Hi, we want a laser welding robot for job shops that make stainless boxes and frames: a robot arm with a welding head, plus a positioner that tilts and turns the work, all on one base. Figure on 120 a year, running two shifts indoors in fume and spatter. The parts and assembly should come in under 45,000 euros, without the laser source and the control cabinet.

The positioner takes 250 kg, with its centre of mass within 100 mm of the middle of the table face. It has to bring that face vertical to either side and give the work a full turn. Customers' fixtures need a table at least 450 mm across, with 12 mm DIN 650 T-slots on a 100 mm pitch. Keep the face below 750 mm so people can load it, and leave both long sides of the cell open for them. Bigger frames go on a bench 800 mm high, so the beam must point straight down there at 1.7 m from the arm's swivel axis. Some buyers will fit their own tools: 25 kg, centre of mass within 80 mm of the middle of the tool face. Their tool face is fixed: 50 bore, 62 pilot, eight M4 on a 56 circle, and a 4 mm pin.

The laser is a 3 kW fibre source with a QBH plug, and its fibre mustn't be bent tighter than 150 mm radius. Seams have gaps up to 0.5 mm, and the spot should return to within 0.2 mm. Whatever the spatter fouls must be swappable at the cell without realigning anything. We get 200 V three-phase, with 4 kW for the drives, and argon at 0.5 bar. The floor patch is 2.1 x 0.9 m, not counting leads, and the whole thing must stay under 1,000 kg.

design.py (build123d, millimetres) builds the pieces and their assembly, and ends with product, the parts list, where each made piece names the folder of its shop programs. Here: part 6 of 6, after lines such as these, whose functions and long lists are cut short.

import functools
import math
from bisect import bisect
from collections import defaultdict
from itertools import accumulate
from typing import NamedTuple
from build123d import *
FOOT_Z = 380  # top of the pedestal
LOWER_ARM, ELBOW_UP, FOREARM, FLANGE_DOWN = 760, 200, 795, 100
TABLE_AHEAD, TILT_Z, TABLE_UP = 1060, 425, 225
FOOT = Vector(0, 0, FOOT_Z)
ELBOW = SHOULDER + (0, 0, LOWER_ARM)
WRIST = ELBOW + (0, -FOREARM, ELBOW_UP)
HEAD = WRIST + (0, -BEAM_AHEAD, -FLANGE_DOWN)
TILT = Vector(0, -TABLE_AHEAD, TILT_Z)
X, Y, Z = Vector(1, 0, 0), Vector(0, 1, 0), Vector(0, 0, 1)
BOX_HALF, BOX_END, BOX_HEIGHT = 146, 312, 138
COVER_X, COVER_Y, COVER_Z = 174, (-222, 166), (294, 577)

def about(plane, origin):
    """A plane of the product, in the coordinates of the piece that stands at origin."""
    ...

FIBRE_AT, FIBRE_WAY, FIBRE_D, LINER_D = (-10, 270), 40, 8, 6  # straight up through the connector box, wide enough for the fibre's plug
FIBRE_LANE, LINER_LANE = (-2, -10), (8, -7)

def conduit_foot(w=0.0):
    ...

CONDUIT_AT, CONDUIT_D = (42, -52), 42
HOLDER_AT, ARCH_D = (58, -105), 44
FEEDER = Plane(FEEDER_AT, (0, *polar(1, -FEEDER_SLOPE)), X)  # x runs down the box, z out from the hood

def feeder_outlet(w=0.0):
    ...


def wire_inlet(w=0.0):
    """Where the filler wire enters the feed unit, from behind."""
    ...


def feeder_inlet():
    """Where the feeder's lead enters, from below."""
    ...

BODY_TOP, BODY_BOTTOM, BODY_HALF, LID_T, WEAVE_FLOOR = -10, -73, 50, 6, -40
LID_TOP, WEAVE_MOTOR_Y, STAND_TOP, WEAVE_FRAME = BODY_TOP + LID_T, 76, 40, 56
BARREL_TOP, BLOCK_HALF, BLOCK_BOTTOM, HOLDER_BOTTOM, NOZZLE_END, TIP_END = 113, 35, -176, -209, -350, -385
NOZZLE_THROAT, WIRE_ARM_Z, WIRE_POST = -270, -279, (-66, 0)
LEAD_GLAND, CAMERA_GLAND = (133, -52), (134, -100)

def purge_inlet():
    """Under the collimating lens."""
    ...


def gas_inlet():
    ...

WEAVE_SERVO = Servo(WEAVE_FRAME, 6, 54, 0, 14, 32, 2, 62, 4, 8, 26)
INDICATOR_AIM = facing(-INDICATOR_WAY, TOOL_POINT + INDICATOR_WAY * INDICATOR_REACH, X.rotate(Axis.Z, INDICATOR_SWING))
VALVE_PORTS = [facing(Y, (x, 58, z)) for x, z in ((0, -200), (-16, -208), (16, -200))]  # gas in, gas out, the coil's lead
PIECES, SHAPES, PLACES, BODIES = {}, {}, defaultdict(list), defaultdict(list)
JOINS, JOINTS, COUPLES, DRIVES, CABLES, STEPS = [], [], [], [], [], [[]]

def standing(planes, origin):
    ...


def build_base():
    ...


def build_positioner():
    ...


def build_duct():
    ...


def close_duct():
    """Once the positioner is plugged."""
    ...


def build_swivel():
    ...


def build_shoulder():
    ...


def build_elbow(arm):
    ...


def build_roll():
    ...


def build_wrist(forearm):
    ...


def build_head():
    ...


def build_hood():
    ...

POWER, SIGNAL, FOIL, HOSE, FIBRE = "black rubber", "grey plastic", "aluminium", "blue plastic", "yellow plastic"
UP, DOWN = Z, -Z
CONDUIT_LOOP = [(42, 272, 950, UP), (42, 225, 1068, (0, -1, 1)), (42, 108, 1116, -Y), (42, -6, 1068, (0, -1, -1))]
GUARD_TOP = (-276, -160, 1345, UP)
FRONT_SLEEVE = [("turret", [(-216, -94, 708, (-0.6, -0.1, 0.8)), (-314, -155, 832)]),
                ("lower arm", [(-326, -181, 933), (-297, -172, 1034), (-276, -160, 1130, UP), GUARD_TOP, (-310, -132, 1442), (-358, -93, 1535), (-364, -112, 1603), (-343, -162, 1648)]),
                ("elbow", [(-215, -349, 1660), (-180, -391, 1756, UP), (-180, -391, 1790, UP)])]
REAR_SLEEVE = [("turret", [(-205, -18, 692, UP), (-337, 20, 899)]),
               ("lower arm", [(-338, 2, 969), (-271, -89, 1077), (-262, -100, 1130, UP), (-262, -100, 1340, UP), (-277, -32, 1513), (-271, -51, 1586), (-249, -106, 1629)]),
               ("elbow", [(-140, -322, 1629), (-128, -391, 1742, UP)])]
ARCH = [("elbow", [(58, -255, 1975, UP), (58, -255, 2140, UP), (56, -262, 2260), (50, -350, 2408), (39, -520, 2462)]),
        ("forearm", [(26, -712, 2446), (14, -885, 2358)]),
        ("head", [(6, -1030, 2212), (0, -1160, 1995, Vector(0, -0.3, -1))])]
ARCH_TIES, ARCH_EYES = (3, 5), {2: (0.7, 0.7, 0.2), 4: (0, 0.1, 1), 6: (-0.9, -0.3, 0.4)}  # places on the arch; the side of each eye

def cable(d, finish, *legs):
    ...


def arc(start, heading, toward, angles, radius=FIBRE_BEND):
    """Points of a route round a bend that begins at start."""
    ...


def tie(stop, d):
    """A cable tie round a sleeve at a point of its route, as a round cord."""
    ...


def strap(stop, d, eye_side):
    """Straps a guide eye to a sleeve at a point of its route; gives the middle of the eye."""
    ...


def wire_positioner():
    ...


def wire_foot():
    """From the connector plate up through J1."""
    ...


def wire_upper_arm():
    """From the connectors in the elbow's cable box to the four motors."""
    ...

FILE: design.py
def dress():
    """The process bundle: fibre, wire conduit, water, gas, purge air and the head's leads.

    Fibre and wire conduit come uncut from the laser source and the wire drum, which stand beside the cell and are left out. They are laid in from outside:
    the conduit and the sleeves are slit, the fittings are split, and every hole on the way passes the fibre's plug."""
    for d, finish, lane in ((FIBRE_D, FIBRE, FIBRE_LANE), (LINER_D, POWER, LINER_LANE)):
        entry = conduit_foot(8).origin + FOOT + lane
        cable(d, finish, ("base", [(*entry, DOWN), *arc((entry.X, entry.Y, 255), DOWN, Y, (0, 45, 90), 250)]))
    gland = FOOT + (*CONDUIT_AT, COVER_Z[1])
    loop = cable(CONDUIT_D, "black plastic", ("base", [(*(conduit_foot(8).origin + FOOT), UP), *CONDUIT_LOOP[:2]]), ("turret", [*CONDUIT_LOOP[2:], (*gland, DOWN)]))
    tie(loop[4], CONDUIT_D)
    _, [eye] = strap(loop[2], CONDUIT_D, Vector(0.5, 0.8, 0.4))
    cable(5, "yellow plastic", ("base", [(70, 292, FOOT_Z + BOX_HEIGHT, UP), (70, 304, 930), eye]), ("turret", [(60, 110, 1124), (62, -34, 1086), (70, -80, gland.Z, DOWN)]))
    cable(14, FIBRE, ("turret", [(*gland, DOWN), *arc((54, -56, 795), DOWN, (-7, -1, 0), (0, 45, 90)), FRONT_SLEEVE[0][1][0]]))  # through the turret's tunnel
    for d, route, tied in ((44, FRONT_SLEEVE, (3, 6, 8)), (36, REAR_SLEEVE, (2, 6))):
        sleeve = cable(d, FOIL, *route)
        for k in tied:
            tie(sleeve[k], d)
    cable(14, HOSE, ("elbow", [FRONT_SLEEVE[-1][1][-1], (-172, -350, 1880), (-90, -228, 1904), (8, -262, 1888), (50, -264, 1940, UP), (50, -264, 1975, UP)]))  # hoses and leads
    rise = arc((-238, -246, 1615), UP, X, (0, 45, 90))  # over the hose guard, the fibre and the wire's conduit leave the sleeve for their own wide bends
    cable(FIBRE_D, FIBRE, ("lower arm", [GUARD_TOP, (-257, -203, 1480, (0.3, -0.7, 1))]), ("elbow", [*rise, *arc(rise[-1][:3], X, UP, (45, 90)), (62, -246, 1975, UP)]))
    inlet = about(wire_inlet(22), -ELBOW)
    cable(LINER_D, POWER, ("elbow", [*arc(inlet.origin, inlet.z_dir, -X, (0, 45, 90)), (-185, 130, 1715)]), ("lower arm", [(-296, 20, 1610), (-316, -72, 1500), (-284, -140, 1345, DOWN)]))
    arch = cable(ARCH_D, FOIL, *ARCH)
    for k in ARCH_TIES:
        tie(arch[k], ARCH_D)
    eyes = [strap(arch[k], ARCH_D, Vector(side)) for k, side in ARCH_EYES.items()]
    outlet = about(feeder_outlet(34), -ELBOW)
    cable(6, "#d8d2c4 plastic", ("elbow", [(*outlet.origin, outlet.z_dir), (124, -250, 2090)]), *eyes,
          ("head", [(-40, -1075, 2180), (-88, -1170, 1900), (-88, -1170, 1690), (-66, -1162, 1560), (*(HEAD + (*WIRE_POST, WIRE_ARM_Z + 34)), DOWN)]))
    cable(8, POWER, ("elbow", [(20, -244, 1888, DOWN), (70, -170, 1780), (100, -120, 1722), (122, -62, 1752), (*about(feeder_inlet(), -ELBOW).origin, FEEDER.y_dir)]))
    top = lambda x: (x, -1142, HEAD.Z + 248, Vector(0, 0.4, -1))
    motor_top = STAND_TOP + WEAVE_SERVO.stator + WEAVE_SERVO.encoder
    cable(5, POWER, ("head", [top(0), (0, -1100, 1915), (0, -1046, 1872, DOWN), (*(HEAD + (0, WEAVE_MOTOR_Y + WEAVE_FRAME / 2, STAND_TOP + WEAVE_SERVO.stator - 8)), -Y)]))
    cable(4, SIGNAL, ("head", [top(9), (8, -1104, 1912), (*(HEAD + (8, WEAVE_MOTOR_Y, motor_top)), DOWN)]))
    cable(5, SIGNAL, ("head", [top(-6), (-40, -1106, 1890), (-66, -1060, 1760), (-80, -1030, 1680), *((*(HEAD + (x, *CAMERA_GLAND)), X) for x in (-58, -14.5))]))
    gas_in, gas_out, coil, inlet, purge = standing([*VALVE_PORTS, gas_inlet().offset(14), purge_inlet().offset(14)], HEAD)
    cable(4, SIGNAL, ("head", [top(6), (-34, -1112, 1880), (-60, -1096, 1750), (-56, -1076, 1610), (-12, -1060, 1556), (*coil.origin, -Y)]))
    cable(6, HOSE, ("head", [top(-12), (-44, -1122, 1870), (-62, -1116, 1740), (-60, -1086, 1610), (-28, -1066, 1556), (*gas_in.origin, -Y)]))
    cable(6, HOSE, ("head", [(*gas_out.origin, Y), (-40, -1078, 1539, -X), (-64, -1096, 1548, Vector(0, -1, 0.3)), (*inlet.origin, -inlet.z_dir)]))
    cable(6, HOSE, ("head", [top(12), (-20, -1124, 1890), (-50, -1112, 1790, DOWN), (*purge.origin, -purge.z_dir)]))
    cable(3, SIGNAL, ("head", [top(3), (3, -1134, 1960, DOWN), (*(HEAD + (0, 14, 190)), -Y)]))  # the receiver's interlock
    for side in (-1, 1):  # cooling water for the fibre's receiver, in and out
        cable(6, HOSE, ("head", [(*(HEAD + (side * 17, 8, 248)), DOWN), (*(HEAD + (side * 26, 10, 195)), DOWN), (*(HEAD + (side * 26, -17, 168)), -Y)]))
    cable(8, "stainless steel", ("head", [(*(HEAD + (BODY_HALF + 16, *LEAD_GLAND)), X), (96, -1058, 1696, -Y), (92, -1190, 1722), (66, -1280, 1728), (26, -1320, 1700), (*(HEAD + INDICATOR_AIM.offset(-2).origin), INDICATOR_AIM.z_dir)]))


def copies(name):
    make, sizes = SHAPES[name]
    return [where * make(*sizes) for where in PLACES[name]]


if __name__ == "__main__":
    mounted = build_base()
    build_duct()
    build_positioner()
    close_duct()
    build_swivel()
    build_elbow(build_shoulder())
    build_wrist(build_roll())
    build_head()
    build_hood()
    wire_positioner()
    wire_foot()
    wire_upper_arm()
    dress()

    assembly = Compound(children=[
        *copies("Anchor plate"),  # Anchor plate
        *copies("Floor anchor"),  # Floor anchor
        *copies("Washer M12"),  # Washer M12
        *copies("Nut M12"),  # Nut M12
        *copies("Base plate"),  # Base plate
        *copies("Column"),  # Column
        *copies("Pedestal top"),  # Pedestal top
        *copies("Positioner plate"),  # Positioner plate
        *copies("Bolt M16x60"),  # Bolt M16x60
        *copies("Nut M16"),  # Nut M16
        *copies("Washer M16"),  # Washer M16
        *copies("Bolt M16x45"),  # Bolt M16x45
        *copies("Duct"),  # Duct
        *copies("Duct end"),  # Duct end
        *copies("Clinch nut M5"),  # Clinch nut M5
        *copies("Button screw M6x10"),  # Button screw M6x10
        *copies("Positioner frame"),  # Positioner frame
        *copies("Tilt reducer case"),  # Tilt reducer case
        *copies("Tilt reducer output"),  # Tilt reducer output
        *copies("Tilt reducer input"),  # Tilt reducer input
        *copies("Tilt reducer main bearing"),  # Tilt reducer main bearing
        *copies("Tilt reducer seal"),  # Tilt reducer seal
        *copies("Tilting housing"),  # Tilting housing
        *copies("Shaft seal 56x72"),  # Shaft seal 56x72
        *copies("Hollow reducer case"),  # Hollow reducer case
        *copies("Hollow reducer output"),  # Hollow reducer output
        *copies("Hollow reducer input"),  # Hollow reducer input
        *copies("Hollow reducer main bearing"),  # Hollow reducer main bearing
        *copies("Hollow reducer seal"),  # Hollow reducer seal
        *copies("Centre wheel"),  # Centre wheel
        *copies("Screw M6x16"),  # Screw M6x16
        *copies("Cable pipe"),  # Cable pipe
        *copies("Screw M5x16"),  # Screw M5x16
        *copies("Screw M12x40"),  # Screw M12x40
        *copies("Grease plug"),  # Grease plug
        *copies("Side plug"),  # Side plug
        *copies("Motor 1800 W stator"),  # Motor 1800 W stator
        *copies("Motor 1800 W rotor"),  # Motor 1800 W rotor
        *copies("Motor 1800 W brake"),  # Motor 1800 W brake
        *copies("Motor 1800 W encoder"),  # Motor 1800 W encoder
        *copies("Centre pinion"),  # Centre pinion
        *copies("Set screw M5x6"),  # Set screw M5x6
        *copies("Screw M8x25"),  # Screw M8x25
        *copies("Screw M12x80"),  # Screw M12x80
        *copies("Motor adapter"),  # Motor adapter
        *copies("Screw M10x90"),  # Screw M10x90
        *copies("Tail carrier"),  # Tail carrier
        *copies("Tail trunnion"),  # Tail trunnion
        *copies("Tail bearing inner ring"),  # Tail bearing inner ring
        *copies("Tail bearing outer ring"),  # Tail bearing outer ring
        *copies("Screw M8x70"),  # Screw M8x70
        *copies("Sump cover"),  # Sump cover
        *copies("Button screw M5x10"),  # Button screw M5x10
        *copies("Hatch"),  # Hatch
        *copies("Faceplate"),  # Faceplate
        *copies("Screw M12x35"),  # Screw M12x35
        *copies("Dowel 10x20"),  # Dowel 10x20
        *copies("Diamond pin 10x20"),  # Diamond pin 10x20
        *copies("Table"),  # Table
        *copies("Bright screw M10x40"),  # Bright screw M10x40
        *copies("Motor hood"),  # Motor hood
        *copies("Screw M6x50"),  # Screw M6x50
        *copies("Drum cover"),  # Drum cover
        *copies("Front panel"),  # Front panel
        *copies("Button screw M6x12"),  # Button screw M6x12
        *copies("Rating plate"),  # Rating plate
        *copies("Earth terminal"),  # Earth terminal
        *copies("Button screw M5x12"),  # Button screw M5x12
        *copies("Bolt M12x20"),  # Bolt M12x20
        *copies("Drum plug"),  # Drum plug
        *copies("Socket plate"),  # Socket plate
        *copies("Clinch nut M4"),  # Clinch nut M4
        *copies("Positioner socket"),  # Positioner socket
        *copies("Screw M4x10"),  # Screw M4x10
        *copies("Round socket"),  # Round socket
        *copies("Lock nut M16"),  # Lock nut M16
        *copies("Dowel 12x50"),  # Dowel 12x50
        *copies("Diamond pin 12x50"),  # Diamond pin 12x50
        *copies("Screw M16x45"),  # Screw M16x45
        *copies("Duct hump"),  # Duct hump
        *copies("Hump end"),  # Hump end
        *copies("Button screw M5x8"),  # Button screw M5x8
        *copies("Turret"),  # Turret
        *copies("Foot"),  # Foot
        *copies("Screw M16x50"),  # Screw M16x50
        *copies("Connector plate"),  # Connector plate
        *copies("Encoder socket"),  # Encoder socket
        *copies("Power socket"),  # Power socket
        *copies("Gas port"),  # Gas port
        *copies("Water port"),  # Water port
        *copies("Lock nut M10"),  # Lock nut M10
        *copies("Nut M5"),  # Nut M5
        *copies("Spacer"),  # Spacer
        *copies("Battery board"),  # Battery board
        *copies("Screw M3x12"),  # Screw M3x12
        *copies("Lithium cell"),  # Lithium cell
        *copies("Screw M5x12"),  # Screw M5x12
        *copies("Conduit foot"),  # Conduit foot
        *copies("Fibre gland"),  # Fibre gland
        *copies("Large reducer case"),  # Large reducer case
        *copies("Large reducer output"),  # Large reducer output
        *copies("Large reducer input"),  # Large reducer input
        *copies("Large reducer main bearing"),  # Large reducer main bearing
        *copies("Large reducer seal"),  # Large reducer seal
        *copies("Screw M10x35"),  # Screw M10x35
        *copies("Motor 2200 W stator"),  # Motor 2200 W stator
        *copies("Motor 2200 W rotor"),  # Motor 2200 W rotor
        *copies("Motor 2200 W brake"),  # Motor 2200 W brake
        *copies("Motor 2200 W encoder"),  # Motor 2200 W encoder
        *copies("Trough lid"),  # Trough lid
        *copies("Grommet 46"),  # Grommet 46
        *copies("Grommet 38"),  # Grommet 38
        *copies("Diamond pin 8x20"),  # Diamond pin 8x20
        *copies("Lower arm"),  # Lower arm
        *copies("Hard washer M12"),  # Hard washer M12
        *copies("Screw M12x50"),  # Screw M12x50
        *copies("Cover stay"),  # Cover stay
        *copies("Nut M8"),  # Nut M8
        *copies("Turret cover"),  # Turret cover
        *copies("Turret cover side"),  # Turret cover side
        *copies("Button screw M8x16"),  # Button screw M8x16
        *copies("Conduit gland"),  # Conduit gland
        *copies("Elbow housing"),  # Elbow housing
        *copies("Neck plug"),  # Neck plug
        *copies("Small reducer case"),  # Small reducer case
        *copies("Small reducer output"),  # Small reducer output
        *copies("Small reducer input"),  # Small reducer input
        *copies("Small reducer main bearing"),  # Small reducer main bearing
        *copies("Small reducer seal"),  # Small reducer seal
        *copies("Screw M6x30"),  # Screw M6x30
        *copies("Hard washer M10"),  # Hard washer M10
        *copies("Screw M10x45"),  # Screw M10x45
        *copies("Sealing cap"),  # Sealing cap
        *copies("Motor 1100 W stator"),  # Motor 1100 W stator
        *copies("Motor 1100 W rotor"),  # Motor 1100 W rotor
        *copies("Motor 1100 W brake"),  # Motor 1100 W brake
        *copies("Motor 1100 W encoder"),  # Motor 1100 W encoder
        *copies("Buffer"),  # Buffer
        *copies("Harness guide"),  # Harness guide
        *copies("Hose guard"),  # Hose guard
        *copies("Button screw M4x8"),  # Button screw M4x8
        *copies("Roll reducer case"),  # Roll reducer case
        *copies("Roll reducer output"),  # Roll reducer output
        *copies("Roll reducer input"),  # Roll reducer input
        *copies("Roll reducer main bearing"),  # Roll reducer main bearing
        *copies("Roll reducer seal"),  # Roll reducer seal
        *copies("Roll wheel"),  # Roll wheel
        *copies("Screw M3x16"),  # Screw M3x16
        *copies("Screw M6x25"),  # Screw M6x25
        *copies("Forearm"),  # Forearm
        *copies("Roll pipe"),  # Roll pipe
        *copies("Dowel 6x20"),  # Dowel 6x20
        *copies("Diamond pin 6x20"),  # Diamond pin 6x20
        *copies("Gear plate"),  # Gear plate
        *copies("Shaft seal 54x66"),  # Shaft seal 54x66
        *copies("Motor 400 W stator"),  # Motor 400 W stator
        *copies("Motor 400 W rotor"),  # Motor 400 W rotor
        *copies("Motor 400 W brake"),  # Motor 400 W brake
        *copies("Motor 400 W encoder"),  # Motor 400 W encoder
        *copies("Roll pinion"),  # Roll pinion
        *copies("Harness connector"),  # Harness connector
        *copies("Cable box lid"),  # Cable box lid
        *copies("Sleeve holder"),  # Sleeve holder
        *copies("Button screw M5x16"),  # Button screw M5x16
        *copies("Wrist body"),  # Wrist body
        *copies("Cartridge"),  # Cartridge
        *copies("Shaft bearing inner ring"),  # Shaft bearing inner ring
        *copies("Shaft bearing outer ring"),  # Shaft bearing outer ring
        *copies("Short shaft"),  # Short shaft
        *copies("Shim"),  # Shim
        *copies("Bevel wheel"),  # Bevel wheel
        *copies("Spring pin"),  # Spring pin
        *copies("Cartridge shim"),  # Cartridge shim
        *copies("Cone screw"),  # Cone screw
        *copies("Shaft seal 54x62"),  # Shaft seal 54x62
        *copies("Twist reducer case"),  # Twist reducer case
        *copies("Twist reducer output"),  # Twist reducer output
        *copies("Twist reducer input"),  # Twist reducer input
        *copies("Ring gear"),  # Ring gear
        *copies("Screw M4x25"),  # Screw M4x25
        *copies("Wrist cap"),  # Wrist cap
        *copies("Shaft seal 85x97"),  # Shaft seal 85x97
        *copies("Screw M6x20"),  # Screw M6x20
        *copies("Tool flange"),  # Tool flange
        *copies("Screw M4x12"),  # Screw M4x12
        *copies("Bend reducer case"),  # Bend reducer case
        *copies("Bend reducer output"),  # Bend reducer output
        *copies("Bend reducer input"),  # Bend reducer input
        *copies("Screw M4x16"),  # Screw M4x16
        *copies("Screw M4x40"),  # Screw M4x40
        *copies("Wrist trunnion"),  # Wrist trunnion
        *copies("Pinion bearing inner ring"),  # Pinion bearing inner ring
        *copies("Pinion bearing outer ring"),  # Pinion bearing outer ring
        *copies("Bevel pinion"),  # Bevel pinion
        *copies("Nose bearing inner ring"),  # Nose bearing inner ring
        *copies("Nose bearing outer ring"),  # Nose bearing outer ring
        *copies("Pinion key"),  # Pinion key
        *copies("Pivot bearing inner ring"),  # Pivot bearing inner ring
        *copies("Pivot bearing outer ring"),  # Pivot bearing outer ring
        *copies("Pivot spacer"),  # Pivot spacer
        *copies("Screw M3x10"),  # Screw M3x10
        *copies("Motor 300 W stator"),  # Motor 300 W stator
        *copies("Motor 300 W rotor"),  # Motor 300 W rotor
        *copies("Motor 300 W brake"),  # Motor 300 W brake
        *copies("Motor 300 W encoder"),  # Motor 300 W encoder
        *copies("Motor plate"),  # Motor plate
        *copies("J5 motor pulley"),  # J5 motor pulley
        *copies("Set screw M3x4"),  # Set screw M3x4
        *copies("J5 driven pulley"),  # J5 driven pulley
        *copies("J5 belt"),  # J5 belt
        *copies("Twist motor stator"),  # Twist motor stator
        *copies("Twist motor rotor"),  # Twist motor rotor
        *copies("Twist motor brake"),  # Twist motor brake
        *copies("Twist motor encoder"),  # Twist motor encoder
        *copies("J6 motor pulley"),  # J6 motor pulley
        *copies("J6 driven pulley"),  # J6 driven pulley
        *copies("J6 belt"),  # J6 belt
        *copies("Lead clamp"),  # Lead clamp
        *copies("Lead cover"),  # Lead cover
        *copies("Lead grommet"),  # Lead grommet
        *copies("Cheek cover"),  # Cheek cover
        *copies("Button screw M4x12"),  # Button screw M4x12
        *copies("Head body"),  # Head body
        *copies("Optics block"),  # Optics block
        *copies("Beam splitter"),  # Beam splitter
        *copies("Focus lens"),  # Focus lens
        *copies("Set screw M4x12"),  # Set screw M4x12
        *copies("Screw M5x30"),  # Screw M5x30
        *copies("Port cap"),  # Port cap
        *copies("Camera housing"),  # Camera housing
        *copies("Camera"),  # Camera
        *copies("Screw M5x70"),  # Screw M5x70
        *copies("Lead gland"),  # Lead gland
        *copies("Screw M4x8"),  # Screw M4x8
        *copies("Gas valve"),  # Gas valve
        *copies("Screw M4x55"),  # Screw M4x55
        *copies("Weave bearing inner ring"),  # Weave bearing inner ring
        *copies("Weave bearing outer ring"),  # Weave bearing outer ring
        *copies("Weave cell"),  # Weave cell
        *copies("Cell pulley"),  # Cell pulley
        *copies("Bearing retainer"),  # Bearing retainer
        *copies("Weave wedge"),  # Weave wedge
        *copies("Weave plate"),  # Weave plate
        *copies("Weave lid"),  # Weave lid
        *copies("Lid seal"),  # Lid seal
        *copies("Collimator"),  # Collimator
        *copies("Collimating lens"),  # Collimating lens
        *copies("Motor stand"),  # Motor stand
        *copies("Weave motor stator"),  # Weave motor stator
        *copies("Weave motor rotor"),  # Weave motor rotor
        *copies("Weave motor encoder"),  # Weave motor encoder
        *copies("Weave spindle"),  # Weave spindle
        *copies("Weave pulley"),  # Weave pulley
        *copies("Set screw M4x5"),  # Set screw M4x5
        *copies("Weave belt"),  # Weave belt
        *copies("Dowel 4x20"),  # Dowel 4x20
        *copies("Diamond pin 4x20"),  # Diamond pin 4x20
        *copies("Fibre socket"),  # Fibre socket
        *copies("Fibre clamp"),  # Fibre clamp
        *copies("Socket cover"),  # Socket cover
        *copies("Glass holder"),  # Glass holder
        *copies("Screw M4x35"),  # Screw M4x35
        *copies("Glass drawer"),  # Glass drawer
        *copies("Cover glass"),  # Cover glass
        *copies("O-ring"),  # O-ring
        *copies("Retaining ring"),  # Retaining ring
        *copies("Drawer screw"),  # Drawer screw
        *copies("Nozzle"),  # Nozzle
        *copies("Wire arm"),  # Wire arm
        *copies("Nozzle tip"),  # Nozzle tip
        *copies("Wire guide holder"),  # Wire guide holder
        *copies("Wire guide"),  # Wire guide
        *copies("Liner nut"),  # Liner nut
        *copies("Gas fitting"),  # Gas fitting
        *copies("Breather"),  # Breather
        *copies("Indicator bracket"),  # Indicator bracket
        *copies("Height indicator"),  # Height indicator
        *copies("Dowel 4x12"),  # Dowel 4x12
        *copies("Diamond pin 4x12"),  # Diamond pin 4x12
        *copies("Hood top"),  # Hood top
        *copies("Hood wall"),  # Hood wall
        *copies("Hood ridge"),  # Hood ridge
        *copies("Hood foot"),  # Hood foot
        *copies("Feeder tray"),  # Feeder tray
        *copies("Wire feeder"),  # Wire feeder
        *copies("Wire inlet"),  # Wire inlet
        *copies("Feeder cover"),  # Feeder cover
        *copies("Knob"),  # Knob
        *copies("Liner outlet"),  # Liner outlet
        *copies("Arch holder"),  # Arch holder
        *copies("Screw M5x10"),  # Screw M5x10
        *copies("Eye strap 42"),  # Eye strap 42
        *copies("Eye strap 44"),  # Eye strap 44
    ])

    product = {
        "name": "Fibre laser welding robot with tilt-rotate positioner",
        "yearly": 120,
        "pieces": PIECES,
        "bodies": BODIES,
        "joins": JOINS,
        # The ranges are the bare arm's; in the cell the controller narrows them: J1 for the conduit, J2 for the positioner, the wrist for head and fibre.
        # It holds their ends too, and the hard stops behind them are left out
        "joints": JOINTS,
        "couples": COUPLES,
        "drives": DRIVES,
        "tools": [{"on": "Tool flange-1", "at": WRIST - Z * FLANGE_DOWN, "payload_kg": 25}, {"on": "Table-1", "at": TILT + Z * TABLE_UP, "payload_kg": 250}],
        # Rails, all from the controller's cabinet, which is left out:
        #   200 V three-phase, behind a 30 A breaker, with an earth core in each motor lead and to the studs on foot and positioner: eight servo amplifiers,
        #     each with its own current limit and I2t trip, behind two contactors
        #   24 V 10 A, a supply for the brakes alone: eight fused relays, 5 x 0.9 A + 3 x 0.4 A = 5.7 A
        #   24 V 10 A, a supply for the process: weave driver 3 A, wire feeder 1.7 A, gas valve 0.1 A = 4.8 A, each on its own fuse
        #   12 V 1 A: camera; 5 V 2 A: encoders and height indicator; 3.6 V from the two cells on the battery board keeps the encoders' count:
        #     the arm's from inside the encoder socket, those of E1 and E2 through two of its spare poles, an unswitched pair in the cabinet and two poles of the positioner's round socket
        # Stop circuit, two channels: stop buttons, door switches and enabling switch open the laser source's safety input (no emission), the two contactors,
        #   the brake relays, and two safety relays in the process rail (weave, feeder and valve stop)
        # The source's own interlock runs through the fibre's break loop, its plug's contacts in the receiver and the cooling water's flow switch
        # Rated / peak current, poles and lead:
        #   J1 20 / 49 A, J2 23 / 52 A: amplifiers 1 and 2, the power socket's 70 A poles, 4 mm2, leads 14 across
        #   J3 11 / 28 A: amplifier 3, its 40 A poles, 2.5 mm2 in the trunk 15 across, then a lead 11 across
        #   J4 2.8 / 7.6 A, J5 2.4 / 4.5 A, J6 2.8 / 5.6 A: amplifiers 4 to 6, its 10 A poles, 0.75 mm2 in the trunk, then leads 6 across
        #   E1 20 / 47 A, E2 20 / 49 A: amplifiers 7 and 8, the positioner socket's 70 A poles, 4 mm2, leads 14 across
        #   Each brake: its relay, two 10 A poles, a pair in its motor's lead
        # Encoders of the arm: serial inputs 1 to 6, through the encoder socket (leads 6 across, a trunk 9 across, then a lead each); of E1 and E2: through the positioner's round socket
        # Weave motor and its encoder, feeder, valve, camera, indicator and the receiver's interlock: the head's driver and input board, through the round socket on the foot and the process bundle
        "cables": CABLES,
        "order": STEPS[0],
        "tolerances": {"together": [["Positioner frame", "Positioner plate"]]},  # the plate's dowel holes are drilled and reamed through the frame's, once that is aligned
        "stands": False,
        "mounted": mounted,
        "carries": [{"on": ["Table-1"], "newtons": 2500}],
        "show": [{"move": {"E1": -25, "J1": 16, "J2": 7, "J3": -27, "J4": -27, "J5": 25, "J6": -25}, "seconds": 1.2},
                 {"move": {"J1": 13, "J2": 10, "J3": -32, "J4": -29, "J5": 32}, "seconds": 0.4},
                 {"move": {"J1": 7, "J2": -8, "J3": -46, "J5": 31, "J6": 25, "weave": 1440}, "seconds": 1.4, "steady": True},
                 {"move": {"E2": 200, "weave": 3240}, "seconds": 1.7, "steady": True},
                 {"move": {"E1": 0, "E2": 0, "J1": 0, "J2": 0, "J3": 0, "J4": 0, "J5": 0, "J6": 0}, "seconds": 1.4}],
        "spec": {"grams": 870000, "volts": 200, "watts": 4000,
                 "flows": [{"of": "argon", "bar": 0.5, "in": HEAD + gas_inlet().offset(12).origin, "out": HEAD + Z * (TIP_END + 3), "bore": 3}]},
    }
